Subject: Driverless race car for our student series

Hello,

We're a university vehicle-automation group. We want to build a driverless, open-wheel electric race car, about half the size of a formula car, for our own experiments and for student teams who race their software on equal cars. We need 20 a year.

It must reach 40 km/h, climb a 1 in 10 ramp, and run for an hour at 2 kW on average from 48 V. It should turn round within 9 m and steer from lock to lock in a second. Cable covers 40 mm high cross our tracks, so we want 135 mm under the standing car. Teams add up to 25 kg of instruments. Without them it should weigh less than 280 kg. Our trailer is 2.5 m long, 1.45 m wide and 1.0 m high inside.

Our tyre data is for 195/55 R15, so please use our 6.5J x 15 wheels. Front: offset 25 mm, four M12 x 1.5 studs on 100 mm, 56 mm centre. Rear: offset 43 mm, five on 114.3 mm, 67 mm centre. Our lidar is 115 x 77 x 64 mm, with four M3 holes at 80 x 50 mm in its base. It must look ahead from 650 mm or higher.

A marshal must be able to stop the car at the car itself or by radio, and no single fault may defeat that. If power fails at 40 km/h, the laden car must stop by itself within 12 m. Two people must then be able to push it away. We want to disconnect the battery by hand, and change it without lifting the car. It runs outdoors, in light rain too.

Cost matters: think of a mid-priced car. A small fabrication shop will make it. It can't pay for moulds or casting patterns, and two fitters do all the assembly.

Kind regards

---

**What the track asks of the car**

I budget 240 kg for the car. Adding up the groups gives nearer 250 kg, so I calculate with 275 kg laden, about 55% of it on the rear axle. That is some 610 N on each front wheel and 740 N on each rear one.

The ramp needs 275 x 9.81 x (0.10 + 0.015) = 310 N at the tyres. The other hard cases are steering at a standstill, a 40 mm cable cover, and a stop with no electricity at all.

**One motor, not one in each wheel**

Two hub motors would save the gearbox and the half shafts. But each would need 157 N m at its peak, inside a rim that also holds a brake, and the car would need two inverters. One motor with a 35 N m peak does the same work through 57:19 and 60:20 gears, which make 9:1, and a differential.

Its rated 12 N m gives 108 N m at the axle, or 362 N at a tyre radius of 298 mm. The ramp needs 310 N. At 40 km/h the wheels turn at 356 rpm and the motor at 3,200 rpm. The transaxle and its half shafts are bought.

**A narrow frame with pods beside it**

A frame 500 mm wide could hold more of the equipment inside. But the lower wishbones would shrink from 265 to 195 mm, and a wheel rise of 47 mm would swing them by 14°, while the ball joints allow 12.5°. So the frame is 360 mm wide, and two sheet pods between the wheels carry the electronics.

The frame is welded from 30 x 30 x 2 mm S235 tube. Its flat faces take brackets and rivet nuts, and most ends are plain saw cuts or mitres. Aluminium tube would be lighter, but 6061 loses about half its strength beside a weld unless the whole frame is heat-treated again.

Laid on the middle rails, the instruments would have no fixings, and the side panels would have to be cut where they pass. So two cross members between the rails carry them inside the panels, one ahead of the battery's plug and one behind it, with two M6 rivet nuts each. At 3 g each rail takes 184 N from each member. On its 645 mm span that makes 39 N m at the lid's rivet nut between them, or about 24 MPa beside its hole.

A cage of 20 mm tube carries the sensors. The lidar sits on a printed bridge with its base at 722 mm, above the 596 mm front tyres.

**Getting 28 kg of battery out**

Lifting the pack out upward fails: the cage's waist rails leave 215 mm between them, and the pack is 270 mm wide. So it leaves downward, on a tray held by six screws. Pack and tray stand 155 mm high, and the lowest screw heads beside them are at 171 mm, so it slides out sideways under the standing car. A touch-proof plug on top is pulled by hand first.

**Wheels that rise over cable covers**

Each corner has two unequal wishbones and a coil-over damper with a 50 N/mm spring. The damper's 29 mm of bump stroke gives 47 mm at the wheel, and a rubber meets at 34 mm.

The damper stands beside the wishbone's centre line, so it twists the arm. At full bump the rear spring pushes with 775 + 29 x 50 = 2,225 N, and one inner rod end takes about 1,030 N of that across its stud. An M12 stud would see about 310 MPa before the rubber adds its share. The M16 stud sees about 150 MPa. Its fatigue life, with the rubber's share, has to be worked out. The upper arms carry no spring and keep M12.

Legs, cups and gussets are S355. The uprights are milled from 6061-T6, and one pair of shapes serves all four corners. The hubs are 42CrMo4, turned, with the buyer's two wheel patterns.

**Turning the front wheels at a standstill**

With a friction of 0.9 and a mean lever of 79 mm about the kingpin, twisting a standing front tyre takes 0.9 x 610 N x 0.079 m = 43 N m. At full lock the steering arms' levers are 65 and 83 mm, so the rack needs 43/0.065 + 43/0.083 = 1.18 kN.

A bought worm gearmotor gives 20 N m rated and 50 N m peak. On a 17-tooth, module 2 pinion (17 mm pitch radius) that is 1.18 and 2.94 kN. A 24-tooth pinion would steer faster but give only 0.83 kN. At 300°/s the rack covers its 72 mm in 0.8 s.

At the peak each pinion bearing takes about 1.6 kN, and the smaller one, a 6002, is rated for 2.85 kN static. A jaw coupling for 60 N m takes up the welded frame's errors in height and tilt. The rack is chromed 42CrMo4, and slides in bronze bushes. Its end clevises meet the guide tubes as hard stops.

**Stopping with no electricity**

A brake that a motor applies would let a dead car roll. Here a spring applies it with 700 N, and the motor holds it off. On a 15.87 mm master cylinder that makes 3.5 MPa. I count 3.3 after the return spring.

With pad friction of 0.35, the 34 mm front pistons give 218 N m a wheel and the 22 mm rear ones 91 N m. Together they brake the laden car at about 0.77 g, and I rely on 0.7 g. The front does 70% of the work, so the rear wheels don't lock first. A star knob on the right pod winds the rod back in 14 turns, so that the car can be pushed.

**The stop loop, leads and hoses**

The stop button and the radio relay each break two channels: the plus of the relay coils, and their return. The controller board watches all four contacts and won't start if they differ. When the loop opens, inverter, steering and brake actuator lose power.

The board's plugs are alike only where their pins are, so a lead can't feed the wrong circuit. Steel inner walls shut the pods off from the open centre bay, and foam gaskets seal the lids. Leads and hoses cross the walls in split cleats that grip each one. Brake hoses are tied to the lower rails and run on to the calipers with slack.

**Made twenty times a year**

Nothing needs a mould or a pattern. Tube is sawn, or bent for the hoop. Brackets, pods and the nose are laser-cut and folded. Cups, hubs and rack parts are turned or milled from bar and block, and the pinion's teeth are hobbed. Curved or intricate pieces such as the nose tip, sensor mounts and cleats are printed in PA12.

**Order of work for two fitters**

The frame is welded in a jig and coated, and then its rivet nuts are set. Next come the transaxle, the steering rack and its motor. The upper coupling hub is clamped last of these, when the motor has found its height. Then wishbones, dampers and uprights go on. Floor, electronics, brake unit and harness follow, then the battery from below, panels, pods, nose, sensors and wheels. A brake disc comes off once its wheel and caliper are removed.

**Check against the brief**

- 40 km/h and 1 in 10 ramp: met by calculation, 362 N rated and 1,057 N peak against 310 N. At 40 km/h 4 kW gives 360 N, against 40 N of rolling and under 100 N of drag.
- One hour at 2 kW: met by a new pack. 48 V x 50 Ah is 2.4 kWh, or 1.2 h. Age or cold may take 17% at most, so the maker's usable capacity must settle the pack's size.
- Turning within 9 m: met. The wheels turn about 25°, which sweeps about 7.5 m.
- Lock to lock in 1 s: met while rolling, 0.8 s at the motor's rated speed. At a standstill, where the load is close to the rated force, it isn't shown and is to be tested.
- Ground clearance 135 mm: met, 155 mm under the battery tray's lips.
- 40 mm cable covers: met in travel, 47 mm. The ride is to be tested.
- 25 kg of instruments: met by calculation. They are screwed to four rivet nuts inside the side panels, and the rails carry them at 24 MPa, or about 72 at the hole's edge, against 235 for S235.
- Under 280 kg: about 250 kg estimated, to be weighed.
- Trailer: met, 2,175 x 1,274 x 861 mm in 2,500 x 1,450 x 1,000. That is about half a Formula 4 car's length.
- Wheels and lidar: met, with hubs for 4 x 100 and 5 x 114.3 mm, and the lidar at 722 mm against 650.
- Stop within 12 m: 9 m at 0.7 g, plus under 2 m while the pads close. To be tested. In the wet the 10 m left need 0.63 g, which has to be checked against your tyre data.
- No single fault defeats the stop: missed. The loop has two channels, but there is one brake actuator, and if its rod jams or its relay welds shut the car only coasts. A second spring-applied actuator, with its own relay, master cylinder and release knob, must take over half of the brakes. Where it fits, as the pods' floors are full, which half it takes, how far the car runs on either half alone, and the load on the 24 V supply have to be worked out.
- Pushing by two people: about 40 N on the flat with the brake wound back. Whether the wheels can be steered back through the worm gear is to be tested; if not, the steering needs a release by hand.
- Battery by hand, without lifting: met on flat ground, with 16 mm to spare under the screw heads, as long as the instruments above it leave the plug within reach.
- Light rain: to be tested.
- Cost: not costed. Parts and hours have to be priced before release.

One weak spot can't stay: the car can't steer during an emergency stop, because steering loses power too. The steering motor needs its own relay, and a small reserve must keep it and the computer live until the car stands still; what it steers by when the computer has failed has to be worked out.

Two more stay open. Rated steering force only just matches the need at full lock, before friction in the rack, and the peak must cover the rest: the motor's torque curve has to show 243°/s there, or it takes a stronger motor. The roof housing stands 1 mm above the hoop, so the cage doesn't protect it if the car rolls over. The hoop must rise until a line from it to the front tyres clears the housing.

The model that follows still lacks the second brake actuator and the steering's own relay and reserve, and I'm holding its release for them and the open points above.

design.py (build123d, millimetres) builds the pieces and their assembly, and ends with product, the parts list, where each made piece names the folder of its shop programs. Its other words: bodies: what moves as one, the first standing still; joins: how the copies of a body hold; joints: a tree, each at 0 in the pose drawn; stops: copies that meet at the end of a range; loops: pins that close a linkage; couples: gears, screws, belts and cables; followers: pushed along until they touch; rolls: how it runs on the floor; springs: their two ends; cables: drawn only; order: each copy with the way it comes from, and how far; show: about six seconds of the product at work; along: threaded on before the wire is fixed; bends: pressed aside as the other moves; yearly: how many are made in a year; spec: the ratings, loads, sizes and flows of such a product; drives: what moves each axis; tools: tool points with their payload. Part 1 of 5:

FILE: design.py
"""Autonomous open-wheel race car. x runs rearward from the front axle; the left side is -y."""
import math
from collections import defaultdict
from contextlib import contextmanager

from build123d import *


X, Y, Z = Vector(1, 0, 0), Vector(0, 1, 0), Vector(0, 0, 1)
CUT = Mode.SUBTRACT

# Wheels
WHEELBASE = 1265
HUB_Z = 298  # the tyre's radius
WHEEL_FACE_Y = 560  # where the wheels seat on the hubs
FRONT_OFFSET, REAR_OFFSET = 25, 43  # 6.5J x 15 rims: tracks of 1070 and 1034
RIM_SEAT_R, RIM_LIP_R, RIM_HALF, RIM_LIP_HALF = 190.5, 207, 82.5, 95
FRONT_STUDS, FRONT_PCD, FRONT_PILOT, FRONT_FLANGE = 4, 100, 56, 128  # wheel face 4 x 100, M12 x 1.5
REAR_STUDS, REAR_PCD, REAR_PILOT, REAR_FLANGE = 5, 114.3, 67, 142  # wheel face 5 x 114.3, M12 x 1.5
FRONT_SPOKES, REAR_SPOKES = 8, 5
FRONT_SPIN, REAR_SPIN = 80, 42
NUT_SEAT, STUD_OUT = 14, 38  # the 60 degree seat's small end over the wheel face, and the stud's over the hub's flange
TREAD_PITCHES, TREAD_GROOVES = 26, (-56, -26, 8)

# Frame: 30 x 30 x 2 tube on three levels
TUBE, TUBE_WALL, TUBE_R = 30, 2, 3
HALF = TUBE / 2
RAIL_Y = 165
LOW_Z, MID_Z, TOP_Z = 192, 412, 505
FRONT_X, REAR_X = -110, 1485  # corner posts
TOP_RAIL_L, DIAGONAL_ANGLE = 245, 33
HOOP_X = 955
BULKHEAD_X, MOTOR_BAY_X = 310, 985  # cross members at each end of the centre bay
INSTRUMENT_X, INSTRUMENT_NUT_Y = (540, 760), 100  # cross members for the teams' instruments, ahead of the service plug and behind it
VENT = 3  # lets the air out of a tube that is welded shut
RIVET_NUTS = {4: (6, 10.5, 4.5), 5: (7, 12.5, 5.5), 6: (9, 14.5, 6.5)}  # hole, length and thread length
RIVET_SINK = 0.5

# Cage: 20 x 2 tube, its sides leaning in
CAGE_D, CAGE_WALL, CAGE_LEAN = 20, 2, 15
KNEE_Z, WAIST_Z, ROOF_Z, HOOP_Z, HOOP_R = 495, 672, 775, 850, 60
CAGE_FOOT_X, ROOF_X, ROOF_BAR_X, STAY_FOOT_X = 165, 715, 735, 1218
BRACE_Z, BRACE_SHARE = 535, 0.52  # the brace meets the stay this far down it
CAGE_BOLT_X, CAGE_BOLT_HOLE = 160, 8.5  # a through bolt at each front foot
NOTCH_PLAY, NOTCH_LIP = 0.1, 5

# Suspension. In a corner, x runs toward the middle of the car and y outward.
PIVOT_Y, LOW_BALL_Y, KINGPIN_LEAN = 205, 470, 8
TOP_BALL_Y = LOW_BALL_Y - (MID_Z - LOW_Z) * math.tan(math.radians(KINGPIN_LEAN))
FRONT_LOW_PIVOTS, FRONT_TOP_PIVOTS, FRONT_DAMPER_X = (-90, 130), (-10, 130), -62
REAR_LOW_PIVOTS, REAR_TOP_PIVOTS, REAR_DAMPER_X = (-160, 130), (-70, 70), -102
STEER_ARM, STEER_BALL_Y = 85, 440
JOINT_W, JOINT_BOLT, BOLT_HOLE = 30, 10, 10.2  # every pivot is a 10 mm bolt in double shear
FORK_GAP, FORK_W, FORK_LEAD = JOINT_W + 0.2, 52, 1  # the milled forks, reamed H7 for an ISO 7379 screw whose shoulder carries both ears
BALL_D, BALL_COLLAR, RACE_D, RACE_W = 19.05, 13, 22, 10.5  # 10 x 22 spherical bearings
RACE_SEAT = RACE_D + 0.05  # room for the weld's pull, filled with retaining compound
LINK_END, TOP_END, LOW_END = 10, 12, 16  # threads of the rod ends on tie rods, upper and lower wishbones; the springs bend the lower studs
ROD_ENDS = {LINK_END: (28, RACE_W, BALL_D, 48, 29), TOP_END: (32, 12, 22.23, 54, 33), LOW_END: (38, 15, 28.58, 66, 40)}  # eye, its width, ball, length and thread length
JAM_AT = {LINK_END: 22, TOP_END: 22, LOW_END: 27}  # from the ball's centre to the jam nut
BRACKET_T, BRACKET_W, BRACKET_GAP = 3, 26, JOINT_W + 0.3
BRACKET_REACH = PIVOT_Y - RAIL_Y - HALF
LEG_D, LEG_WALL, LEG_OFFSET = 22, 2.5, 7
INSERT_HEADS, INSERT_SPIGOT, INSERT_D, LOW_INSERT_D, LOW_INSERT_TAP = {TOP_END: 10, LOW_END: 40}, 16, 16.8, 26, 35
CUP_D, CUP_H, CUP_THROAT, CUP_MOUTH, CUP_GROOVE, CUP_GROOVE_W = 40, 22, 19, 26, 23, 1.1
GUSSET_T, GUSSET_Y = 6, (300, 405)
LINK_AF, LINK_TAP = 16, 26
DAMPER_L, DAMPER_BUMP, DAMPER_DROOP = 315, 29, 11  # between the eyes at ride height, and the stroke each way from there
BUFFER_L, BUFFER_GAP = 25, 21  # the bump rubber takes the last of the stroke
EYE_W, EYE_BORE, SPACER_FACE = 16, 14, 19
SPRING_WIRE, SPRING_MEAN, SPRING_TURNS, SPRING_RATE, SPRING_FREE, SPRING_FOOT = 8, 44, 11, 50, 196, 274
FRONT_PRELOAD, REAR_PRELOAD, COLLAR_T, LOCK_RING_T = 600, 775, 7, 6  # N, set by the threaded collars to carry each axle with the payload
DAMPER_LOW_Z = LOW_Z + LEG_D / 2 + GUSSET_T + BRACKET_REACH
DAMPER_LOW_Y = PIVOT_Y + math.sqrt(DAMPER_L**2 - (TOP_Z - DAMPER_LOW_Z) ** 2)

# Upright, hub and brake
UPRIGHT_Y = 516
SPINE_T, BOSS_D, BOSS_H, EAR_W, EAR_TIP, TOWER_H, ARM_W = 20, 88, 49, 34, 15, 53, 28
BEARING_ID, BEARING_OD, BEARING_W, BEARING_Z, BEARING_THROAT = 35, 64, 37, -8, 57  # DAC 35 x 64 x 37
BEARING_SEAT, HUB_JOURNAL = BEARING_OD - 0.07, BEARING_ID + 0.03  # both pressed; the seat stays tight at 70 C
CLIP_GROOVE, CLIP_GROOVE_W = 67, 2.15  # DIN 472, 64 x 2; its lip is 4.5 at least
CALIPER_HOLES = ((-62, -35), (-62, 35))
FRONT_PISTON, REAR_PISTON = 34, 22  # 70 % of the braking in front, so that the rear wheels never lock first
DISC_D, DISC_T, DISC_Z, HAT_T, HAT_WALL = 230, 9, 12, 6, 5
HUB_SHOULDER, HUB_BARREL, HUB_FLANGE_T, HUB_PILOT_H, HUB_POCKET, HUB_POCKET_Z = 46, 62, 12, 12, 38, 20
HUB_FACE_Z = WHEEL_FACE_Y - UPRIGHT_Y
HUB_FLANGE_Z = HUB_FACE_Z - HAT_T  # the disc's hat lies between flange and wheel
SPLINE_N, SPLINE_MINOR, SPLINE_MAJOR, SPLINE_W = 6, 18, 22, 5  # ISO 14, 6 x 18 x 22
AXLE_WASHER_D, AXLE_WASHER_T = 46, 8

# Drive
RING_TEETH, FINAL_TEETH, FINAL_M = 60, 20, 2.5
COUNTER_TEETH, MOTOR_TEETH, FIRST_M = 57, 19, 2
COUNTER_X = -FINAL_M * (RING_TEETH + FINAL_TEETH) / 2
MOTOR_X = COUNTER_X - FIRST_M * (COUNTER_TEETH + MOTOR_TEETH) / 2
CASE_Z, MOTOR_END_Z, DIFF_END_Z, MOTOR_D = (-95, -82, -15), 140, 95, 160
DRIVE_PLATE_Z, DRIVE_PLATE_T, DRIVE_PLATE_X, DRIVE_PLATE_LIP = 196, 4, (-200, 80), 18
DRIVE_FEET = ((-150, -48), (50, -48), (-176, 100), (30, 55))
INNER_CV_Y, OUTER_CV_Y, SHAFT_D = 150, 437, 22

# Steering
RACK_D, RACK_TRAVEL, RACK_END_Y, RACK_TEETH_Y, RACK_PITCH_AT = 20, 36, 165, 44, 8
PINION_TEETH, PINION_M, PINION_W, BACKLASH = 17, 2, 24, 0.12
PINION_X = RACK_PITCH_AT + PINION_TEETH * PINION_M / 2  # behind the rack's axis
HOUSING = ((-45, -35, -42), (51, 35, 40))  # about the rack's middle
HOUSING_SCREWS = tuple((x, y) for x in (-34, 40) for y in (-25, 25))
PINION_BORES = ((31.98, -30), (39.4, -21), (41.98, 21))  # diameter and floor: 6002 seat N7, gear room, 6004 seat N7
PINION_JOURNALS = (15.01, 20.01)  # k5
PINION_RELIEF, PINION_GROOVE = 25, (44.5, 33, 1.85)  # DIN 472, 42 x 1.75
GUIDE_D, GUIDE_BORE, GUIDE_SPIGOT, GUIDE_SPIGOT_L, BUSH_OD, BUSH_L = 34, 22, 28, 13, 26, 20
GUIDE_NECK, MOUNT_W, MOUNT_T, MOUNT_TOP, MOUNT_SCREWS, WIPER_W = 32, 64, 20, 24, 22, 4
CLEVIS_PILOT, CLEVIS_BASE, CLEVIS_W = 4, 14, 28
GUIDE_END_Y = RACK_END_Y - CLEVIS_PILOT - RACK_TRAVEL
PAD_D, PAD_L, PAD_SPRING_L, PLUG_L = 13.8, 12, 11, 12
COLUMN_D, COUPLING_D, COUPLING_HUB, COUPLING_GAP, COUPLING_Z = 15, 55, 18, 18, 368  # jaw coupling, size 24, short
KEY_W, KEY_L, KEY_SEAT = 5, 16, 3  # DIN 6885 A
STEER_PLATE_Z, STEER_PLATE_T, STEER_FOOT_T = 410, 4, 8
STEER_SCREWS = ((-38, 66), (38, 66), (0, -104))  # about the pinion
STAND_T, STAND_HALF = 3, 175

# Pods and floor
PANEL_T, PANEL_R = 2, 2
POD_ROOT_Y, POD_Y, POD_X = 183, 500, (292, 376, 772, 1060)
FLOOR_Z, LID_Z = LOW_Z - HALF, MID_Z + HALF
POD_FLANGE, POD_SCREW_IN, POD_SCREW_Z = 30, 19, 190
LID_RAIL_SCREWS_X, FLOOR_RAIL_SCREWS_X = (385, 635, 885, 1020), (345, 1010)
LID_SCREW_SHARES = ((0.19, 0.82), (0.15, 0.53, 0.91), (0.17, 0.53, 0.88))  # along the front, outer and rear wall
WALL_SCREW_SHARES = ((0.3, 0.8), (0.12, 0.49, 0.86), (0.25, 0.7))
KEY_AT, STOP_AT, DISPLAY_AT, SOCKET_AT = (469, 362), (565, 362), (679, 352), (666, 255)  # x and z on the left pod
DISPLAY_WINDOW, DISPLAY_SCREWS, SWITCH_HOLE, SOCKET_HOLE = (67, 19), (75, 31), 22.3, 28.3
PORT_AT, PORT_HOLE, PORT_SCREWS = (471, 301), 24, ((9.5, 12), (-9.5, -12))  # the service socket, a D-size flange
COVER_AT, COVER_SIZE, COVER_WINDOW = (672, 303), (48, 36), (40, 28)
INNER_T, INNER_LAP, INNER_PLAY, INNER_LIP_X, INNER_WINDOW = 1, 20, 0.3, (330, 995), (18, 144)  # shuts a pod off from the open centre bay
GASKET_T, GASKET_W, LID_GAP = 2, 28, 1.4  # foam, squeezed by 30 %
CLINCH_HOLE = 5.4

# Side panels and nose
SKIN_T, SKIN_Y, SKIN_GAP, SKIN_FOOT_X = 1.5, 149.5, 14, 295
CLIP_T, CLIP_SLIT, CLIP_W, CLIP_REACH, CLIP_SCREWS = 1.6, 1.2, 44, 38, (28, 12)
CLIPS_X, CLIP_HOOP_Z, CLIP_FOOT_Z = (255, 590, 890), 590, 462
NOSE_X, NOSE_Y, NOSE_Z, NOSE_FALL, NOSE_TAPER, NOSE_R = -128, 181.5, (166, 528), 22.5, 11.6, 12
SEAM_TOP_X, SEAM_LOW_X, SEAM_KNEE_Z, SEAM_LOW_Z = -466, -418, 262, 210
TIP_X, TIP_CHIN, TIP_FACE_Z, TIP_LIP, TIP_WALL = -612, (-546, 213), 305, 20, 5.5
NOSE_TAB_X, NOSE_TAB_Z, NOSE_SCREWS_Z = -96, (325, 482), (340, 468)

# Sensors
LIDAR_AT, LIDAR_SIZE, LIDAR_SCREWS = (487, 0, 722), (115, 77, 64), (80, 50)
TRAY_X, TRAY_HALF, TRAY_H, BRIDGE_CLAMP_X = (414, 556), 46, 24, 615
CLAMP_W, CLAMP_L, CLAMP_H, CLAMP_GAP, CAP_T, CLAMP_SCREWS = 44, 28, 15, 0.5, 5.5, 16
CLAMP_HOLE, CLAMP_BOLT_SEAT, BRIDGE_HOLES_X, BRIDGE_HOLES_Z = 4.3, 8, (466, 495, 524), 690
ROOF_PLATE_X, ROOF_PLATE_HALF, ROOF_PLATE_T, ROOF_SCREWS_X = (750, 942), 108, 6, (775, 915)
ROOF_TOP_Z = ROOF_Z + CAGE_D / 2 + ROOF_PLATE_T
DOME_X, DOME_D, DOME_H, DOME_WALL, DOME_SCREWS_R = 875, 122, 70, 3, 53
MAST_TOP, MAST_SHARE, MAST_LEG, ANTENNA_D, ANTENNA_T = (1340, 0, 696), 0.85, 21, 88, 9

# Equipment: x, y and the spacing of the screws under each unit.
BATTERY_X, BATTERY_SIZE, BATTERY_SPACING = 650, (500, 270, 135), (300, 200)  # low enough to slide out under the car as it stands
BATTERY_TRAY_T, BATTERY_TRAY_LIP, BATTERY_TRAY_SCREWS_X = 3, 17, (450, 650, 850)
SERVICE_PLUG_X, SERVICE_PLUG, SERVICE_SOCKET = 680, (60, 100, 26), (44, 84, 20)  # under the gap between lidar and roof
FLOOR_UNITS = {"Contactor": (830, -255, 68, 0), "Main fuse": (690, -222, 90, 0), "Branch fuse": (690, -275, 56, 0), "Converter": (480, -262, 180, 80),
               "Precharge relay": (817, -350, 90, 0), "Actuator relay": (548, -350, 74, 0), "Inverter": (805, 280, 160, 100), "Computer": (570, 408, 200, 110)}
BOARD_AT, BOARD_SIZE, BOARD_SCREWS, BOARD_T, STANDOFF_H = (670, -385), (136, 80), (126, 70), 1.6, 16
BOARD_PLUGS = {"actuators": (-48, 31), "supply": (-32, 31), "can": (-4, 31), "precharge": (30, 31), "coil": (46, 31),
               "service": (-48, -31), "stop": (-30, -31), "radio": (-8, -31), "radio supply": (10, -31), "display": (26, -31)}
# Series and ways of each plug: two are alike only where their pins are, so a lead fits no socket that is wrong for it.
PLUG_HOUSINGS = {"actuators": ("XA", 2), "precharge": ("XA", 2), "can": ("XA", 3), "service": ("XA", 3), "stop": ("XA", 4), "radio": ("XA", 5),
                 "radio supply": ("Micro-Fit", 2), "coil": ("Micro-Fit", 3), "display": ("Micro-Fit", 4), "supply": ("VH", 2)}
PLUG_PITCH = {"XA": 2.5, "Micro-Fit": 3, "VH": 3.96}  # JST XA, Molex Micro-Fit 3.0 and JST VH
MICRO_FIT_H = 8.5  # a lead's sheath ends at the header's mouth, and only its cores go in.
BRAKE_AT, BRAKE_SPAN, BRAKE_H, BRAKE_STROKE, BRAKE_SCREWS = (535, 260), 90, 42, 25, 24
BRAKE_T, BRAKE_W, BRAKE_TIE_H, BRAKE_FLANGE_T = 3, 70, 36, 12
PUSHROD_L, PUSHROD_PLAY, PISTON_CUP, MASTER_BORE = 105, 0.5, 25, 15.87  # a 5/8 inch master cylinder
RESERVOIR_AT, RESERVOIR_SIZE, RESERVOIR_SCREWS = (645, 352), (90, 66, 50), 60  # x, and z of its floor, which lies above the calipers
RELEASE_PITCH, KNOB_STUD, GROMMET_HOLE = 1.75, 60, 12

# Harness.
CLEAT_T, CLEAT_W, CLEAT_SCREWS_Z, CLEAT_GRIP = 12, TUBE, (232, 384), 0.6
# Each lead or hose that passes a pod's inner wall: its diameter, its height there, and the cleats (left or right, front or rear) that grip it
CROSSINGS = {"computer supply": (6, 270, "LF RF"), "inverter logic": (4, 284, "LF RF"), "steering supply": (7, 318, "LF"), "brake supply": (6, 335, "LF RF"), "brake CAN": (5, 356, "RF"),
             "front right hose": (6, 244, "RF"), "front left hose": (6, 255, "RF"), "rear left hose": (6, 244, "RR"), "rear right hose": (6, 255, "RR"), "encoder": (6, 270, "RR"),
             "switched plus": (10, 288, "LR RR"), "phase W": (10, 302, "RR"), "phase V": (10, 316, "RR"), "phase U": (10, 330, "RR"), "minus": (10, 344, "RR"),
             "inertial unit": (5, 365, "RR"), "lidar": (5, 374, "RR"), "converter minus": (6, 316, "LR"), "battery plus": (10, 330, "LR"), "charge": (9, 344, "LR"),
             "battery CAN": (5, 356, "LR"), "radio loop": (5, 365, "LR"), "radio supply": (5, 374, "LR")}
LEAD_D, HOSE_D, FEED_D, TIE_W, TIE_T = 5, 6, 10, 4.8, 1.3


# ---------------------------------------------------------------- features

def tan(degrees):
    return math.tan(math.radians(degrees))


def polar(r, degrees):
    return r * math.cos(math.radians(degrees)), r * math.sin(math.radians(degrees))


def circle_of(pcd, count, start=0):
    return [polar(pcd / 2, start + 360 * k / count) for k in range(count)]


def grid(dx, dy):
    return sorted({(a * dx / 2, b * dy / 2) for a in (-1, 1) for b in (-1, 1)})


def seat(at, z=Z, x=None):
    """A place with its origin at a point and its z along a way."""
    z = Vector(z).normalized()
    x = Vector(x) if x is not None else X if abs(z.X) < 0.9 else Z
    return Plane(Vector(at), x_dir=x - z * x.dot(z), z_dir=z).location


def flipped(v, side=-1):
    v = Vector(v)
    return Vector(v.X, side * v.Y, v.Z)


def on_side(at, side):
    """The same place on the other side of the car, for a piece that is symmetric about its own XZ plane."""
    p = Plane(at)
    return seat(flipped(p.origin, side), flipped(p.z_dir, side), flipped(p.x_dir, side))


def turned(*profile, mode=Mode.ADD, at=Location()):
    """Revolves a profile of (radius, z) about z."""
    add(Solid.revolve(Face(Wire.make_polygon([(r, 0, z) for r, z in profile])), 360, Axis.Z).moved(at), mode=mode)


def rod(a, b, d, mode=Mode.ADD):
    way = Vector(b) - Vector(a)
    add(Solid.make_cylinder(d / 2, way.length, Plane(seat(a, way))), mode=mode)


def disc(d, z0, z1, at=(0, 0), mode=Mode.ADD):
    rod((*at, z0), (*at, z1), d, mode)


def block(lo, hi, r=0, along=Axis.Z, mode=Mode.ADD, at=Location()):
    box = Solid.make_box(*(Vector(hi) - Vector(lo)), Plane(Vector(lo)))
    add((box.fillet(r, box.edges().filter_by(along)) if r else box).moved(at), mode=mode)


def outline(corners):
    """A face from corners (x, y) or (x, y, radius)."""
    face = Face(Wire.make_polygon([(*c[:2], 0) for c in corners]))
    for x, y, r in (c for c in corners if len(c) == 3):
        face = face.fillet_2d(r, [min(face.vertices(), key=lambda v: math.hypot(v.X - x, v.Y - y))])
    return face if face.normal_at().Z > 0 else -face


def prism(face, z0, z1, mode=Mode.ADD, at=Location()):
    add(Solid.extrude(face.moved(Pos(0, 0, z0)), (0, 0, z1 - z0)).moved(at), mode=mode)


def hexagon(af):
    return outline(circle_of(af / math.cos(math.pi / 6), 6))


PITCH = {3: 0.5, 4: 0.7, 5: 0.8, 6: 1, 8: 1.25, 10: 1.5, 12: 1.75, 16: 2}


def tapped(at, along, d, depth):
    """A blind thread, drawn plain, over its deeper core hole."""
    core, floor = (d - PITCH[d]) / 2, depth + 3 * PITCH[d]
    turned((0, 0), (d / 2, 0), (d / 2, depth), (core, depth), (core, floor), (0, floor + core / tan(59)), mode=CUT, at=seat(at, along))


def involute_gear(teeth, m, phase=0, backlash=BACKLASH):
    """The outline of a 20 degree spur gear with a tooth at phase."""
    pitch = teeth * m / 2
    base, root, tip = pitch * math.cos(math.radians(20)), pitch - 1.25 * m, pitch + m
    inv = lambda r: math.degrees(math.tan(a := math.acos(min(base / r, 1))) - a)
    half = lambda r: math.degrees((math.pi * m - 2 * backlash) / 4 / pitch) + inv(pitch) - inv(r)
    low = max(base, root)
    radii, edges = (low, (low + pitch) / 2 + 0.2 * m, tip), []
    for k in range(teeth):
        a, step = phase + 360 * k / teeth, 360 / teeth
        up, down = [polar(r, a - half(r)) for r in radii], [polar(r, a + half(r)) for r in radii[::-1]]
        edges += [Edge.make_three_point_arc(*up), Edge.make_line(up[2], down[0]), Edge.make_three_point_arc(*down)]
        gap = [down[2], *([polar(root, a + half(low)), polar(root, a + step - half(low))] if low > root else []), polar(low, a + step - half(low))]
        edges += [Edge.make_line(p, q) for p, q in zip(gap, gap[1:])]
    return Face(Wire(edges))


class Member:
    """A sawn length of tube between two nodes. Its own z runs from the first node to the second."""

    def __init__(self, a, b, section, x=None):
        a, b = Vector(a), Vector(b)
        self.nodes, self.at, self.section, self.length = (a, b), seat(a, b - a, x), section, (b - a).length
        self.way, self.plane = (b - a).normalized(), Plane(self.at)
        self.ends = [(0, 0, 0), (self.length, 0, 0)]  # where the saw crosses the axis, and its slope in x and in y
        self.holes = []  # (mouth, way, diameter, depth, depth of the countersink)

    def own(self, point):
        return self.plane.to_local_coords(Vector(point))

    def own_way(self, way):
        return (self.own(self.plane.origin + Vector(way))).normalized()

    def saw(self, end, point, normal):
        p, n = self.own(point), self.own_way(normal)
        self.ends[end] = (p.dot(n) / n.Z, -n.X / n.Z, -n.Y / n.Z)
        return self

    def mitre(self, end, other_way):
        """Meets a tube that runs on from this node along other_way."""
        return self.saw(end, self.nodes[end], self.way * (1 if end else -1) + Vector(other_way).normalized())

    def notch(self, end, axis, d=CAGE_D, centre=None, lip=NOTCH_LIP):
        """A fish mouth for the round piece that crosses this end, sawn back to leave a lip."""
        axis, centre = Vector(axis).normalized(), Vector(centre or self.nodes[end])
        inward = self.way * (-1 if end else 1)
        if lip:
            side = axis - inward * axis.dot(inward)
            lean = max(-58, min(58, math.degrees(math.atan2(axis.dot(inward), side.length))))
            self.saw(end, centre + inward * (lip / side.length), inward - side.normalized() * tan(lean))
        reach = 3 * self.section["d"]
        return self.drill(centre - axis * reach, axis, d + NOTCH_PLAY, 2 * reach)

    def drill(self, mouth, way, d, depth, sink=0):
        self.holes.append((self.own(mouth), self.own_way(way), d, depth, sink))
        return self

    def for_rivet_nut(self, mouth, way, thread):
        return self.drill(mouth, way, RIVET_NUTS[thread][0], 3 * self.section["wall"], RIVET_SINK)

    def vent(self, way):
        skin = self.section.get("w", self.section.get("d")) / 2
        return self.drill((self.nodes[0] + self.nodes[1]) / 2 + Vector(way) * skin, -Vector(way), VENT, 2 * self.section["wall"])

    def build(self):
        s, over = self.section, 80
        with BuildPart() as tube:
            with BuildSketch(Plane.XY.offset(-over)):
                if s["type"] == "box":
                    RectangleRounded(s["w"], s["h"], s["r"])
                    RectangleRounded(s["w"] - 2 * s["wall"], s["h"] - 2 * s["wall"], s["r"] - s["wall"], mode=CUT)
                else:
                    Circle(s["d"] / 2)
                    Circle(s["d"] / 2 - s["wall"], mode=CUT)
            extrude(amount=self.length + 2 * over)
            for (z, sx, sy), keep in zip(self.ends, (Keep.TOP, Keep.BOTTOM)):
                split(bisect_by=Plane((0, 0, z), z_dir=(-sx, -sy, 1)), keep=keep)
            for mouth, way, d, depth, sink in self.holes:
                rod(mouth - way, mouth + way * depth, d, CUT)
                if sink:
                    turned((0, 0), (d / 2 + sink, 0), (d / 2, sink), (0, sink), mode=CUT, at=seat(mouth, way))
        return tube.part


class Sheet:
    """A folded blank, given by the sharp-cornered faces of its underside as they stand in the car."""

    def __init__(self, t, corners, up, radius=0, x=None):
        self.t, self.radius, self.bends = t, radius, []
        self.at = seat(corners[0][:3], up, x)
        self.panels = [self._panel(Location(), Location(), self.at, corners)]

    @staticmethod
    def _panel(folded, flat, sharp, corners):
        points = [Plane(sharp).to_local_coords(Vector(c[:3])) for c in corners]
        return dict(folded=folded, flat=flat, sharp=Plane(sharp), cuts=[], corners=[(p.X, p.Y, *c[3:]) for p, c in zip(points, corners)])

    @staticmethod
    def _trim(panel, origin, normal):
        """Cuts a panel back to the start of a bend."""
        past, corners, kept = lambda c: (Vector(c[:2]) - origin).dot(normal), panel["corners"], []
        for a, b in zip(corners, corners[1:] + corners[:1]):
            kept += [a] * (past(a) <= 0)
            if past(a) * past(b) < 0:
                f = past(a) / (past(a) - past(b))
                kept.append((a[0] + f * (b[0] - a[0]), a[1] + f * (b[1] - a[1])))
        panel["corners"] = kept

    def flange(self, corners, on=0, radius=None):
        """Adds a face whose first two corners lie on an edge of the panel on; gives its number."""
        parent, r = self.panels[on], radius or self.radius
        p, q, far = (parent["sharp"].to_local_coords(Vector(c[:3])) for c in corners[:3])
        middle = sum((Vector(c[:2]) for c in parent["corners"]), Vector()) / len(parent["corners"])
        along = (q - p).normalized()
        along *= -1 if Z.cross(along).dot(middle - p) > 0 else 1
        out = Z.cross(along)
        angle = math.degrees(math.atan2((far - p).Z, (far - p).dot(out)))
        setback = (r + self.t * (angle > 0)) * tan(abs(angle) / 2)
        k = 0.38 if r <= self.t else 0.43 if r <= 3 * self.t else 0.5
        allowance = math.radians(abs(angle)) * (r + k * self.t)
        edge, centre = seat(p - out * setback, Z, along), r + self.t if angle > 0 else -r
        fold = edge * Pos(0, 0, centre) * Rot(angle, 0, 0) * Pos(0, 0, -centre)
        child = self._panel(parent["folded"] * fold, parent["flat"] * edge * Pos(0, allowance), parent["sharp"].location * fold, [tuple(c) for c in corners])
        self._trim(parent, p - out * setback, out)
        self._trim(child, Vector(), -Y)
        self.panels.append(child)
        self.bends.append(dict(parent=parent, child=child, edge=edge, centre=centre, angle=angle, radius=r, k=k, allowance=allowance))
        return len(self.panels) - 1

    def span(self, bend):
        """From where to where a bend runs along its edge."""
        ours = [Plane(bend["edge"]).to_local_coords(Vector(c[:2])) for c in bend["parent"]["corners"]]
        runs = [p.X for p in ours if abs(p.Y) < 1e-4], [c[0] for c in bend["child"]["corners"] if abs(c[1]) < 1e-4]
        return max(map(min, runs)), min(map(max, runs))

    def cut(self, point, d=0, size=None, r=2, x=X):
        """A hole, or a window, in the panel that the point lies on."""
        panel = min(self.panels, key=lambda p: abs(p["sharp"].to_local_coords(Vector(point)).Z - self.t / 2) + outline(p["corners"]).distance_to((*tuple(p["sharp"].to_local_coords(Vector(point)))[:2], 0)))
        p, way = (panel["sharp"].to_local_coords(v) for v in (Vector(point), panel["sharp"].origin + x))
        shape = outline([(a * size[0] / 2, b * size[1] / 2, r) for a, b in ((-1, -1), (1, -1), (1, 1), (-1, 1))]) if size else Face(Wire.make_circle(d / 2))
        panel["cuts"].append(shape.moved(seat((p.X, p.Y, 0), Z, way if size else X)))

    def open(self, corners):
        """An opening of any outline in the first panel."""
        panel = self.panels[0]
        panel["cuts"].append(outline([(*tuple(panel["sharp"].to_local_coords(Vector(c[:3])))[:2], *c[3:]) for c in corners]))

    def face(self, panel):
        return outline(panel["corners"]).cut(*panel["cuts"]).faces()[0] if panel["cuts"] else outline(panel["corners"])

    def build(self):
        with BuildPart() as sheet:
            for panel in self.panels:
                prism(self.face(panel), 0, self.t, at=panel["folded"])
            for bend in self.bends:
                x0, x1 = self.span(bend)
                section = Face(Wire.make_polygon([(x0, 0, 0), (x1, 0, 0), (x1, 0, self.t), (x0, 0, self.t)]))
                about = Axis((0, 0, bend["centre"]), (math.copysign(1, bend["angle"]), 0, 0))
                add(Solid.revolve(section, abs(bend["angle"]), about).moved(bend["parent"]["folded"] * bend["edge"]))
        return sheet.part


def other_hand(part):
    with BuildPart() as twin:
        add(part.mirror(Plane.XZ))
    return twin.part


# ---------------------------------------------------------------- frame and cage, laid out on the right side

BOX = {"type": "box", "w": TUBE, "h": TUBE, "wall": TUBE_WALL, "r": TUBE_R}
ROUND = {"type": "tube", "d": CAGE_D, "wall": CAGE_WALL}
LEG = {"type": "tube", "d": LEG_D, "wall": LEG_WALL}
INSIDE_Y, OUTSIDE_Y = RAIL_Y - HALF, RAIL_Y + HALF
KINK_X = FRONT_X + TOP_RAIL_L
DOWNHILL = Vector(1, 0, -tan(DIAGONAL_ANGLE)).normalized()
END_FOR_END = Pos(FRONT_X + REAR_X, 0, 0) * Rot(0, 0, 180)  # the rear bay's sides are the front bay's, turned round


def rail(x, z):
    return Vector(x, RAIL_Y, z)


def cage(x, z):
    """A point in the leaning side of the cage."""
    return Vector(x, RAIL_Y - (z - KNEE_Z) * tan(CAGE_LEAN), z)


def corner_post():
    return Member(rail(FRONT_X, LOW_Z + HALF), rail(FRONT_X, TOP_Z), BOX).mitre(1, X).vent(X)


def diagonal():
    return Member(rail(KINK_X, TOP_Z), rail(KINK_X + (TOP_Z - LID_Z) / tan(DIAGONAL_ANGLE), LID_Z), BOX, Z).mitre(0, -X).saw(1, rail(0, LID_Z), Z)


LOWER_RAIL = Member(rail(FRONT_X - HALF, LOW_Z), rail(REAR_X + HALF, LOW_Z), BOX)
MIDDLE_RAIL = Member(rail(FRONT_X + HALF, MID_Z), rail(REAR_X - HALF, MID_Z), BOX)
TOP_RAIL = Member(rail(FRONT_X, TOP_Z), rail(KINK_X, TOP_Z), BOX).mitre(0, -Z).mitre(1, DOWNHILL)
DIAGONAL, FRONT_DIAGONAL = diagonal(), diagonal()
CAGE_BOLT = Vector(CAGE_BOLT_X, OUTSIDE_Y, TOP_Z - (CAGE_BOLT_X - KINK_X) * tan(DIAGONAL_ANGLE))
FRONT_DIAGONAL.drill(CAGE_BOLT, -Y, CAGE_BOLT_HOLE, TUBE + 3)
FRONT_POST, REAR_POST = corner_post(), corner_post()
SIDE_POST, TOE_POST = (Member(rail(0, LOW_Z + HALF), rail(0, MID_Z - HALF), BOX) for _ in range(2))
TOE_POST.vent(X)
CROSS_MEMBER = Member((0, -INSIDE_Y, 0), (0, INSIDE_Y, 0), BOX).vent(-Z)
INSTRUMENT_MEMBER = Member((0, -INSIDE_Y, 0), (0, INSIDE_Y, 0), BOX)
for y in (-INSTRUMENT_NUT_Y, INSTRUMENT_NUT_Y):
    INSTRUMENT_MEMBER.for_rivet_nut((0, y, HALF), -Z, 6)
for places, thread in ((FLOOR_RAIL_SCREWS_X, 4), (BATTERY_TRAY_SCREWS_X, 6)):
    for x in places:
        LOWER_RAIL.for_rivet_nut(rail(x, FLOOR_Z), Z, thread)
for x in LID_RAIL_SCREWS_X:
    MIDDLE_RAIL.for_rivet_nut(rail(x, LID_Z), -Z, 4)
for z in NOSE_SCREWS_Z:
    FRONT_POST.for_rivet_nut((FRONT_X, OUTSIDE_Y, z), -Y, 5)
for z in CLEAT_SCREWS_Z:
    SIDE_POST.for_rivet_nut(rail(HALF, z), -X, 4)

DIAGONAL_UP = DOWNHILL.cross(Y)
DIAGONAL_TOP = rail(KINK_X, TOP_Z) + DIAGONAL_UP * HALF
HOOP_UP = (cage(HOOP_X, ROOF_Z) - cage(HOOP_X, KNEE_Z)).normalized()
CAGE_OUT = HOOP_UP.cross(X)  # square to the leaning side
CAGE_FOOT = cage(CAGE_FOOT_X, DIAGONAL_TOP.Z - (CAGE_FOOT_X - DIAGONAL_TOP.X) * tan(DIAGONAL_ANGLE))
STAY_FOOT = rail(STAY_FOOT_X, DIAGONAL_TOP.Z - (FRONT_X + REAR_X - STAY_FOOT_X - DIAGONAL_TOP.X) * tan(DIAGONAL_ANGLE))
SCREEN_RAIL = Member(CAGE_FOOT, cage(ROOF_X, ROOF_Z), ROUND, Z).saw(0, CAGE_FOOT, DIAGONAL_UP).mitre(1, X)


def on_screen_rail(x=None, z=None):
    way = SCREEN_RAIL.way
    return CAGE_FOOT + way * ((x - CAGE_FOOT.X) / way.X if z is None else (z - CAGE_FOOT.Z) / way.Z)


WAIST = on_screen_rail(z=WAIST_Z)
ROOF_RAIL = Member(cage(ROOF_X, ROOF_Z), cage(HOOP_X, ROOF_Z), ROUND, Z).mitre(0, -SCREEN_RAIL.way).notch(1, HOOP_UP)
WAIST_RAIL = Member(WAIST, cage(HOOP_X, WAIST_Z), ROUND, HOOP_UP).notch(0, SCREEN_RAIL.way).notch(1, HOOP_UP).vent(-HOOP_UP)
STAY = Member(cage(HOOP_X, ROOF_Z), STAY_FOOT, ROUND, Z).notch(0, HOOP_UP).saw(1, STAY_FOOT, (-DIAGONAL_UP.X, 0, DIAGONAL_UP.Z))
STAY.vent(-STAY.plane.x_dir)
BRACE = Member(cage(HOOP_X, BRACE_Z), STAY.nodes[0] + STAY.way * STAY.length * BRACE_SHARE, ROUND, HOOP_UP).notch(0, HOOP_UP).notch(1, STAY.way)
BRACE.vent(-BRACE.plane.x_dir)
ROOF_BAR = Member(flipped(cage(ROOF_BAR_X, ROOF_Z)), cage(ROOF_BAR_X, ROOF_Z), ROUND).notch(0, X).notch(1, X).vent(-Z)
LIDAR_BAR = Member(flipped(WAIST), WAIST, ROUND).notch(0, flipped(SCREEN_RAIL.way), lip=7).notch(1, SCREEN_RAIL.way, lip=7).vent(-Z)
LIDAR_BAR.notch(0, X, lip=0).notch(1, X, lip=0)
for x in ROOF_SCREWS_X:
    ROOF_RAIL.drill(cage(x, ROOF_Z) + Z * CAGE_D / 2, -Z, 4.5, CAGE_D + 2)
HOOP_CORNERS = [(RAIL_Y, LID_Z), (RAIL_Y, KNEE_Z), (cage(0, HOOP_Z).Y, HOOP_Z)]  # y and z, from one foot to the top


def make_lower_rail():
    return LOWER_RAIL.build()


def make_middle_rail():
    return MIDDLE_RAIL.build()


def make_top_rail():
    return TOP_RAIL.build()


def make_diagonal():
    return DIAGONAL.build()


def make_front_diagonal():
    return FRONT_DIAGONAL.build()


def make_right_front_post():
    return FRONT_POST.build()


def make_left_front_post():
    return other_hand(FRONT_POST.build())


def make_rear_post():
    return REAR_POST.build()


def make_side_post():
    return SIDE_POST.build()


def make_cross_member():
    return CROSS_MEMBER.build()


def make_instrument_member():
    return INSTRUMENT_MEMBER.build()


def make_toe_post():
    return TOE_POST.build()


def make_right_screen_rail():
    return SCREEN_RAIL.build()


def make_left_screen_rail():
    return other_hand(SCREEN_RAIL.build())


def make_right_roof_rail():
    return ROOF_RAIL.build()


def make_left_roof_rail():
    return other_hand(ROOF_RAIL.build())


def make_waist_rail():
    return WAIST_RAIL.build()


def make_right_stay():
    return STAY.build()


def make_left_stay():
    return other_hand(STAY.build())


def make_stay_brace():
    return BRACE.build()


def make_roof_bar():
    return ROOF_BAR.build()


def make_lidar_bar():
    return LIDAR_BAR.build()


def make_hoop():
    half = [(0, y, z - LID_Z) for y, z in HOOP_CORNERS]
    with BuildPart() as hoop:
        with BuildLine() as path:
            FilletPolyline(*half, *[(0, -y, z) for _, y, z in half[::-1]], radius=HOOP_R)
        with BuildSketch():
            with Locations(half[0]):
                Circle(CAGE_D / 2)
                Circle(CAGE_D / 2 - CAGE_WALL, mode=CUT)
        sweep(path=path.line)
    return hoop.part


def channel(t, width, length, leg, radius):
    """A U on its back at z = 0, its legs at each end of x; leg is their outline in (y, z)."""
    sheet = Sheet(t, [(a * width / 2, b * length / 2, 0) for a, b in ((-1, -1), (1, -1), (1, 1), (-1, 1))], Z, radius)
    for x in (-width / 2, width / 2):
        sheet.flange([(x, -length / 2, 0), (x, length / 2, 0), *[(x, *c) for c in leg]])
    return sheet


EAR_TOP, EAR_R = BRACKET_REACH + BRACKET_W / 2, BRACKET_W / 2 - 1
BRACKET = channel(BRACKET_T, BRACKET_GAP + 2 * BRACKET_T, BRACKET_W, [(BRACKET_W / 2, EAR_TOP, EAR_R), (-BRACKET_W / 2, EAR_TOP, EAR_R)], BRACKET_T)
for a in (-1, 1):
    BRACKET.cut((a * BRACKET_GAP / 2, 0, BRACKET_REACH), BOLT_HOLE)


def make_pivot_bracket():
    return BRACKET.build()


def plate(t, corners):
    return Sheet(t, [(c[0], c[1], 0, *c[2:]) for c in corners], Z)


def oblong(x0, x1, y0, y1, r):
    return [(x0, y0, r), (x1, y0, r), (x1, y1, r), (x0, y1, r)]


DRIVE_PLATE = plate(DRIVE_PLATE_T, [corner[:2] for corner in oblong(*DRIVE_PLATE_X, -INSIDE_Y, INSIDE_Y, 0)])
for x in DRIVE_PLATE_X:  # the lips carry the motor's torque to the rails
    DRIVE_PLATE.flange([(x, -INSIDE_Y, 0), (x, INSIDE_Y, 0), (x, INSIDE_Y, -DRIVE_PLATE_LIP), (x, -INSIDE_Y, -DRIVE_PLATE_LIP)], radius=DRIVE_PLATE_T)
for x, z in DRIVE_FEET:
    DRIVE_PLATE.cut((x, -z, 0), 11)
for at, size in (((-50, 70, 0), (130, 110)), ((-70, -65, 0), (130, 110))):
    DRIVE_PLATE.cut(at, size=size, r=20)


def make_drive_plate():
    return DRIVE_PLATE.build()


STEER_PLATE = plate(STEER_PLATE_T, oblong(-55, 55, -INSIDE_Y, INSIDE_Y, 3))
STEER_PLATE.cut((0, 0, 0), 43)  # wide holes let the motor find the pinion's axis before it is bolted tight
for x, y in STEER_SCREWS:
    STEER_PLATE.cut((x, y, 0), 8)
for y in (-60, 112):
    STEER_PLATE.cut((0, y, 0), size=(70, 45), r=15)


def make_steering_plate():
    return STEER_PLATE.build()


STAND_Z, STAND_X = HUB_Z + HOUSING[0][2], (HOUSING[0][0] + HOUSING[1][0]) / 2
STAND_H = STAND_Z - LOW_Z - HALF
RACK_STAND = channel(STAND_T, HOUSING[1][0] - HOUSING[0][0] + 16, 2 * STAND_HALF, [(STAND_HALF, STAND_H), (-STAND_HALF, STAND_H)], STAND_T)
MOUNT_Y = GUIDE_END_Y - 2 - MOUNT_T
STAND_SCREWS = [*HOUSING_SCREWS, *grid(2 * MOUNT_SCREWS, 2 * MOUNT_Y + MOUNT_T)]
for x, y in STAND_SCREWS:
    RACK_STAND.cut((STAND_X - x, y, 0), 9)
for y in (-70, 70):
    RACK_STAND.cut((0, y, 0), size=(60, 44), r=15)


def make_rack_stand():
    return RACK_STAND.build()


# ---------------------------------------------------------------- wishbones and links

def leg(pivot_x, ball_y):
    """A wishbone's leg, from its rod end's insert to the cup; it aims a little beside the cup's centre to clear the other leg."""
    pivot, ball = Vector(pivot_x, PIVOT_Y), Vector(0, ball_y)
    aim = (ball - pivot).normalized().rotate(Axis.Z, -math.copysign(math.degrees(math.asin(LEG_OFFSET / (ball - pivot).length)), pivot_x))
    foot = pivot + aim * (ball - pivot).dot(aim)
    end = LOW_END if ball_y == LOW_BALL_Y else TOP_END
    tube = Member(pivot + aim * (JAM_AT[end] + end / 2 + INSERT_HEADS[end]), foot, LEG, foot - ball)
    return tube.saw(1, foot - aim * 10, aim).notch(1, Z, CUP_D, ball, lip=0)


LEG_NAMES = {(90, LOW_BALL_Y): "Short lower leg", (130, LOW_BALL_Y): "Middle lower leg", (160, LOW_BALL_Y): "Long lower leg",
             (10, TOP_BALL_Y): "Short upper leg", (70, TOP_BALL_Y): "Middle upper leg", (130, TOP_BALL_Y): "Long upper leg"}
LEGS = {name: leg(*key) for key, name in LEG_NAMES.items()}


def make_short_lower_leg():
    return LEGS["Short lower leg"].build()


def make_middle_lower_leg():
    return LEGS["Middle lower leg"].build()


def make_long_lower_leg():
    return LEGS["Long lower leg"].build()


def make_short_upper_leg():
    return LEGS["Short upper leg"].build()


def make_middle_upper_leg():
    return LEGS["Middle upper leg"].build()


def make_long_upper_leg():
    return LEGS["Long upper leg"].build()


def gusset(pivots, damper_x):
    """The plate across a lower wishbone that carries the damper."""
    near, far = GUSSET_Y
    x = lambda pivot, y: pivot * (LOW_BALL_Y - y) / (LOW_BALL_Y - PIVOT_Y) + math.copysign(8, pivot)
    return plate(GUSSET_T, [(x(pivots[0], near), near, 6), (x(pivots[1], near), near, 6), (x(pivots[1], far), far, 6), (x(pivots[0], far), far, 6),
                            (damper_x - 25, DAMPER_LOW_Y + 22, 10), (damper_x - 25, DAMPER_LOW_Y - 22, 10)])


FRONT_GUSSET, REAR_GUSSET = gusset(FRONT_LOW_PIVOTS, FRONT_DAMPER_X), gusset(REAR_LOW_PIVOTS, REAR_DAMPER_X)


def make_front_gusset():
    return FRONT_GUSSET.build()


def make_rear_gusset():
    return REAR_GUSSET.build()


def insert_outside(end):
    head, tip = INSERT_HEADS[end], INSERT_HEADS[end] + INSERT_SPIGOT
    r, taper = (LOW_INSERT_D / 2, [(LOW_INSERT_D / 2, LOW_INSERT_TAP)]) if end == LOW_END else (LEG_D / 2, [])
    return [(r - 0.5, 0), (r, 0.5), *taper, (LEG_D / 2, head), (INSERT_D / 2, head), (INSERT_D / 2, tip - 0.6), (INSERT_D / 2 - 0.6, tip)]


def make_leg_insert():
    tip = INSERT_HEADS[TOP_END] + INSERT_SPIGOT
    with BuildPart() as insert:
        turned((0, 0), *insert_outside(TOP_END), (0, tip))
        disc(TOP_END, 0, tip, mode=CUT)  # M12
    return insert.part


def make_lower_leg_insert():
    tip = INSERT_HEADS[LOW_END] + INSERT_SPIGOT
    with BuildPart() as insert:
        turned((0, 0), *insert_outside(LOW_END), (0, tip))
        disc(LOW_END - PITCH[LOW_END], 0, tip, mode=CUT)
        disc(LOW_END, 0, LOW_INSERT_TAP, mode=CUT)  # M16
    return insert.part


CUP_OUTSIDE = [(CUP_D / 2 - 0.5, -CUP_H / 2), (CUP_D / 2, 0.5 - CUP_H / 2), (CUP_D / 2, CUP_H / 2 - 0.5), (CUP_D / 2 - 0.5, CUP_H / 2)]
CUP_INSIDE = [(CUP_MOUTH / 2, CUP_H / 2), (RACE_SEAT / 2, CUP_H / 2 - 2), (RACE_SEAT / 2, -RACE_W / 2),  # both mouths open out, so that the spacers can tilt
              (CUP_THROAT / 2, -RACE_W / 2), (CUP_THROAT / 2, 2.5 - CUP_H / 2), (CUP_MOUTH / 2, -CUP_H / 2)]


def make_bearing_cup():
    with BuildPart() as cup:
        turned(*CUP_OUTSIDE, *CUP_INSIDE)
        disc(CUP_GROOVE, RACE_W / 2, RACE_W / 2 + CUP_GROOVE_W, mode=CUT)
    return cup.part


LINK_L = STEER_BALL_Y - PIVOT_Y - 2 * JAM_AT[LINK_END] - LINK_END


def make_tie_rod():  # also the rear toe link; tapped left-hand at z = 0, so that turning it sets the toe
    with BuildPart() as link:
        prism(hexagon(LINK_AF), 0, LINK_L)
        tapped((0, 0, 0), Z, LINK_END, LINK_TAP)
        tapped((0, 0, LINK_L), -Z, LINK_END, LINK_TAP)
    return link.part


def rod_end_eye(thread):
    head, width, ball, length, _ = ROD_ENDS[thread]
    with BuildPart() as body:
        Cylinder(head / 2, width)
        chamfer(body.edges().filter_by(GeomType.CIRCLE), 1.2)
        turned((0, head / 2 - 3), (thread / 2, head / 2 - 3), (thread / 2, length - 1), (thread / 2 - 1, length), (0, length), at=seat((0, 0, 0), X))
        Sphere(ball / 2 + 0.03, mode=CUT)
    return body.part


def joint_ball(d, neck=BALL_COLLAR):
    """The ball of a rod end or spherical bearing, with its two misalignment spacers for a 10 mm bolt; they flare to a wide, chamfered face."""
    end, face = JOINT_W / 2, SPACER_FACE / 2
    spacer = [(0, end), (face - 0.4, end), (face, end - 0.4), (face, end - 1.5), (neck / 2, end - 4.5)]
    with BuildPart() as ball:
        Sphere(d / 2)
        turned(*spacer, *[(r, -z) for r, z in spacer[::-1]])
        Cylinder(JOINT_BOLT / 2 + 0.02, JOINT_W, mode=CUT)
    return ball.part


def make_ball_joint_race():
    with BuildPart() as race:
        Cylinder(RACE_D / 2, RACE_W)
        Sphere(BALL_D / 2 + 0.03, mode=CUT)
    return race.part


def bore_circlip(groove, t, lug, width, gap, hole=2.5):
    """DIN 472, sprung into its groove."""
    outer = groove / 2
    reach, across = outer - lug + hole, gap / 2 + hole
    turn = math.asin(across / reach)
    with BuildPart() as ring:
        with BuildSketch() as flat:
            Circle(outer + width)
            with Locations((0, -0.2 * width)):
                Circle(outer - 0.8 * width, mode=CUT)
            with Locations(Rot(0, 0, math.degrees(turn)) * Pos(-gap / 4, -outer)):
                Rectangle(2 * hole + gap / 2, 2 * lug)
            mirror(about=Plane.YZ)
            Circle(outer, mode=Mode.INTERSECT)
            Rectangle(gap, 2 * outer, align=(Align.CENTER, Align.MAX), mode=CUT)
            fillet(flat.vertices(), 0.2 * width)
            with Locations(*[(side * across, -reach * math.cos(turn)) for side in (-1, 1)]):
                Circle(hole / 2, mode=CUT)  # for the pliers
        extrude(amount=t)
    return ring.part

def make_ball_joint_ring():
    with BuildPart() as ring:
        disc(CUP_GROOVE, 0, 1)
        disc(CUP_GROOVE - 3.4, 0, 1, mode=CUT)
        block((0, -2.5, 0), (CUP_GROOVE, 2.5, 1), mode=CUT)
    return ring.part


def damper_eye(z):
    rod((-EYE_W / 2, 0, z), (EYE_W / 2, 0, z), 26)
    rod((-EYE_W / 2, 0, z), (EYE_W / 2, 0, z), EYE_BORE + 0.06, CUT)


def make_damper_sleeve():
    """Clamped in the bracket; the damper's eye turns on it."""
    with BuildPart() as sleeve:
        disc(SPACER_FACE, -JOINT_W / 2, JOINT_W / 2)
        disc(SPACER_FACE, -EYE_W / 2 - 0.2, EYE_W / 2 + 0.2, mode=CUT)
        Cylinder(EYE_BORE / 2, JOINT_W)
        Cylinder(JOINT_BOLT / 2 + 0.02, JOINT_W, mode=CUT)
    return sleeve.part


DAMPER_D, DAMPER_ROD_D, PISTON_Z, PISTON_H, BUFFER_SEAT = 28, 12, 180, 10, SPRING_FOOT - 10
DAMPER_END = BUFFER_SEAT - BUFFER_L - BUFFER_GAP


def spring_top(preload):
    return SPRING_FOOT - SPRING_FREE + preload / SPRING_RATE


def swing(stroke):
    """How far a lower wishbone has risen, in degrees, when its damper is shorter by stroke."""
    foot, height = Vector(DAMPER_LOW_Y - PIVOT_Y, DAMPER_LOW_Z - LOW_Z), TOP_Z - LOW_Z
    return math.degrees(math.asin((foot.length**2 + height**2 - (DAMPER_L - stroke) ** 2) / (2 * foot.length * height)) - math.atan2(foot.Y, foot.X))


def make_damper_body():
    r, guide, top_out, bottom = DAMPER_D / 2, DAMPER_ROD_D / 2 + 0.05, PISTON_Z + PISTON_H / 2 + DAMPER_DROOP, PISTON_Z - PISTON_H / 2 - DAMPER_BUMP
    with BuildPart() as body:
        turned((0, 8), (7, 8), (7, 20), (r, 26), (r, DAMPER_END), (guide, DAMPER_END), (guide, top_out), (11, top_out), (11, bottom), (0, bottom))
        damper_eye(0)
    return body.part


def damper_collar(t):
    """The spring's collar and its lock ring run on the body's thread."""
    with BuildPart() as collar:
        disc(56, -t, 0)
        disc(DAMPER_D, -t, 0, mode=CUT)
        for at in circle_of(58, 8):
            disc(6, -t, 0, at, CUT)  # for the hook spanner
    return collar.part


def make_damper_rod():
    r, piston, centring = DAMPER_ROD_D / 2, (PISTON_Z - PISTON_H / 2, PISTON_Z + PISTON_H / 2), (SPRING_MEAN - SPRING_WIRE) / 2 - 0.5
    with BuildPart() as shaft:
        turned((0, piston[0]), (10.95, piston[0]), (10.95, piston[1]), (r, piston[1]), (r, BUFFER_SEAT), (centring, BUFFER_SEAT), (centring, SPRING_FOOT), (27, SPRING_FOOT),
               (27, SPRING_FOOT + 4), (9, SPRING_FOOT + 10), (7, DAMPER_L - 8), (0, DAMPER_L - 8))
        damper_eye(DAMPER_L)
    return shaft.part


def make_bump_rubber():
    r, tip = DAMPER_ROD_D / 2, BUFFER_SEAT - BUFFER_L
    with BuildPart() as rubber:
        turned((r, tip), (11, tip), (13, tip + 6), (12, tip + 9), (15, tip + 14), (15, BUFFER_SEAT), (r, BUFFER_SEAT))
    return rubber.part


def damper_spring(preload):
    rise = SPRING_FOOT - spring_top(preload) - SPRING_WIRE
    with BuildPart() as spring:
        with BuildLine() as path:
            Helix(rise / SPRING_TURNS, rise, SPRING_MEAN / 2, center=(0, 0, spring_top(preload) + SPRING_WIRE / 2))
        with BuildSketch(Plane(path.line @ 0, z_dir=path.line % 0)):
            Circle(SPRING_WIRE / 2)
        sweep(path=path.line, is_frenet=True)
    return spring.part


# ---------------------------------------------------------------- upright, hub, brake and wheel

# The upright's x runs toward the steering arm and its y up. Each clevis: x, y and z of its ball, and the width of its ears.
CLEVISES = ((0, LOW_Z - HUB_Z, LOW_BALL_Y - UPRIGHT_Y, EAR_W), (0, MID_Z - HUB_Z, TOP_BALL_Y - UPRIGHT_Y, EAR_W), (STEER_ARM, 0, STEER_BALL_Y - UPRIGHT_Y, ARM_W))
CLEVIS_HALF = FORK_W / 2
EAR_TIPS = (LOW_BALL_Y - UPRIGHT_Y - EAR_TIP, *[STEER_BALL_Y - UPRIGHT_Y - EAR_TIP] * 2)
UPRIGHT_WINDOWS = (((0, 66), 20), ((57, 0), 14), ((-57, 0), 14))


def fork(x, y, width, floor, tip, ball):
    """Cuts the slot between two ears, with its lead-in, and the hole for their bolt, which runs along y."""
    half, lead = FORK_GAP / 2, math.copysign(FORK_LEAD, tip - floor)
    side = [(half, floor), (half, tip - lead), (half + FORK_LEAD, tip)]
    prism(outline([*side, *[(-a, z) for a, z in side[::-1]]]), -width, width, CUT, Pos(x, y) * Plane.YZ.location)
    rod((x, y - CLEVIS_HALF, ball), (x, y + CLEVIS_HALF, ball), JOINT_BOLT, CUT)


def upright_spine():
    end, arm, side = EAR_W / 2 + 2, STEER_ARM + ARM_W / 2 + 2, CLEVIS_HALF + 2
    low, top = CLEVISES[0][1], CLEVISES[1][1]
    return outline([(-end, low - side, 4), (end, low - side, 4), (end, low + side, 20), (42, -side - 6, 20), (arm, -side, 4), (arm, side, 4), (42, side + 6, 20),
                    (end, top - side, 20), (end, top + side, 4), (-end, top + side, 4), (-end, top - side, 20), (-36, 47, 14), (-74, 47, 12), (-74, -47, 12), (-36, -47, 14), (-end, low + side, 20)])


def make_upright_a():  # front left and rear right
    with BuildPart() as upright:
        prism(upright_spine(), -SPINE_T, 0)
        disc(BOSS_D, -BOSS_H, -SPINE_T)
        for (x, y, z, width), tip in zip(CLEVISES, EAR_TIPS):
            block((x - width / 2, y - CLEVIS_HALF, tip), (x + width / 2, y + CLEVIS_HALF, -SPINE_T), r=3)
            fork(x, y, width, -TOWER_H if z < -TOWER_H else -SPINE_T, tip, z)
        turned((0, 0), (BEARING_SEAT / 2 + 0.5, 0), (BEARING_SEAT / 2, -0.5), (BEARING_SEAT / 2, BEARING_Z - BEARING_W), (BEARING_THROAT / 2, BEARING_Z - BEARING_W), (BEARING_THROAT / 2, -BOSS_H), (0, -BOSS_H), mode=CUT)
        disc(CLIP_GROOVE, BEARING_Z, BEARING_Z + CLIP_GROOVE_W, mode=CUT)
        for at, d in (*UPRIGHT_WINDOWS, *[(at, 10.5) for at in CALIPER_HOLES]):
            disc(d, -SPINE_T, 0, at, CUT)
    return upright.part


def make_upright_b():  # front right and rear left
    return other_hand(make_upright_a())


def make_wheel_bearing_outer_ring():
    a, b = BEARING_Z - BEARING_W, BEARING_Z
    with BuildPart() as ring:
        turned((23.6, a + 0.6), (28, a + 0.6), (28, a), (BEARING_OD / 2, a), (BEARING_OD / 2, b), (28, b), (28, b - 0.6), (23.6, b - 0.6),
               (23.6, b - 4), (22.1, b - 6), (22.1, a + 6), (23.6, a + 4))
    return ring.part


def make_wheel_bearing_inner_ring():
    a, b = BEARING_Z - BEARING_W, BEARING_Z
    with BuildPart() as ring:
        turned((BEARING_ID / 2, a), (23.55, a), (23.55, a + 4), (22.05, a + 6), (22.05, b - 6), (23.55, b - 4), (23.55, b), (BEARING_ID / 2, b))
    return ring.part


def make_wheel_bearing_circlip():
    return bore_circlip(CLIP_GROOVE, 2, 7.5, 5.7, 8.5)


def spline_corners(play=0):
    """Straight-sided spline; play makes it the shaft."""
    half, major, minor = SPLINE_W / 2 - play, SPLINE_MAJOR / 2 - play, SPLINE_MINOR / 2 - play - 0.4
    tooth = [(math.sqrt(minor**2 - half**2), -half), (major, -half), (major, half), (math.sqrt(minor**2 - half**2), half)]
    return [tuple(Vector(c).rotate(Axis.Z, 360 * k / SPLINE_N))[:2] for k in range(SPLINE_N) for c in tooth]


HUB_END_Z = BEARING_Z - BEARING_W + 0.5


def hub_profile(pilot, flange):
    """The inboard and the outboard half of a hub's outside, each from its end to the flange's rim."""
    journal, shoulder, barrel, back, top = HUB_JOURNAL / 2, HUB_SHOULDER / 2, HUB_BARREL / 2, HUB_FLANGE_Z - HUB_FLANGE_T, HUB_FACE_Z + HUB_PILOT_H
    return ([(journal - 1, HUB_END_Z), (journal, HUB_END_Z + 1), (journal, BEARING_Z), (shoulder - 0.5, BEARING_Z), (shoulder, BEARING_Z + 0.5), (shoulder, 4),
             (barrel, 12), (barrel, back - 4), (barrel + 4, back), (flange / 2 - 1, back), (flange / 2, back + 1)],
            [(pilot / 2 - 1.05, top), (pilot / 2 - 0.05, top - 1), (pilot / 2 - 0.05, HUB_FLANGE_Z), (flange / 2 - 1, HUB_FLANGE_Z), (flange / 2, HUB_FLANGE_Z - 1)])


def hub(studs, pcd, pilot, flange):
    inboard, outboard = hub_profile(pilot, flange)
    with BuildPart() as part:
        turned((0, HUB_END_Z), *inboard, *outboard[::-1], (0, outboard[0][1]))
        disc(HUB_POCKET, HUB_POCKET_Z, outboard[0][1], mode=CUT)
        disc(SPLINE_MINOR, HUB_END_Z, HUB_POCKET_Z, mode=CUT)
        prism(outline(spline_corners()), HUB_END_Z, HUB_POCKET_Z, CUT)
        for at in circle_of(pcd, studs):
            disc(12, HUB_FLANGE_Z - HUB_FLANGE_T, HUB_FLANGE_Z, at, CUT)  # M12 x 1.5
    return part.part


def make_front_hub():
    return hub(FRONT_STUDS, FRONT_PCD, FRONT_PILOT, FRONT_FLANGE)


def make_rear_hub():
    return hub(REAR_STUDS, REAR_PCD, REAR_PILOT, REAR_FLANGE)
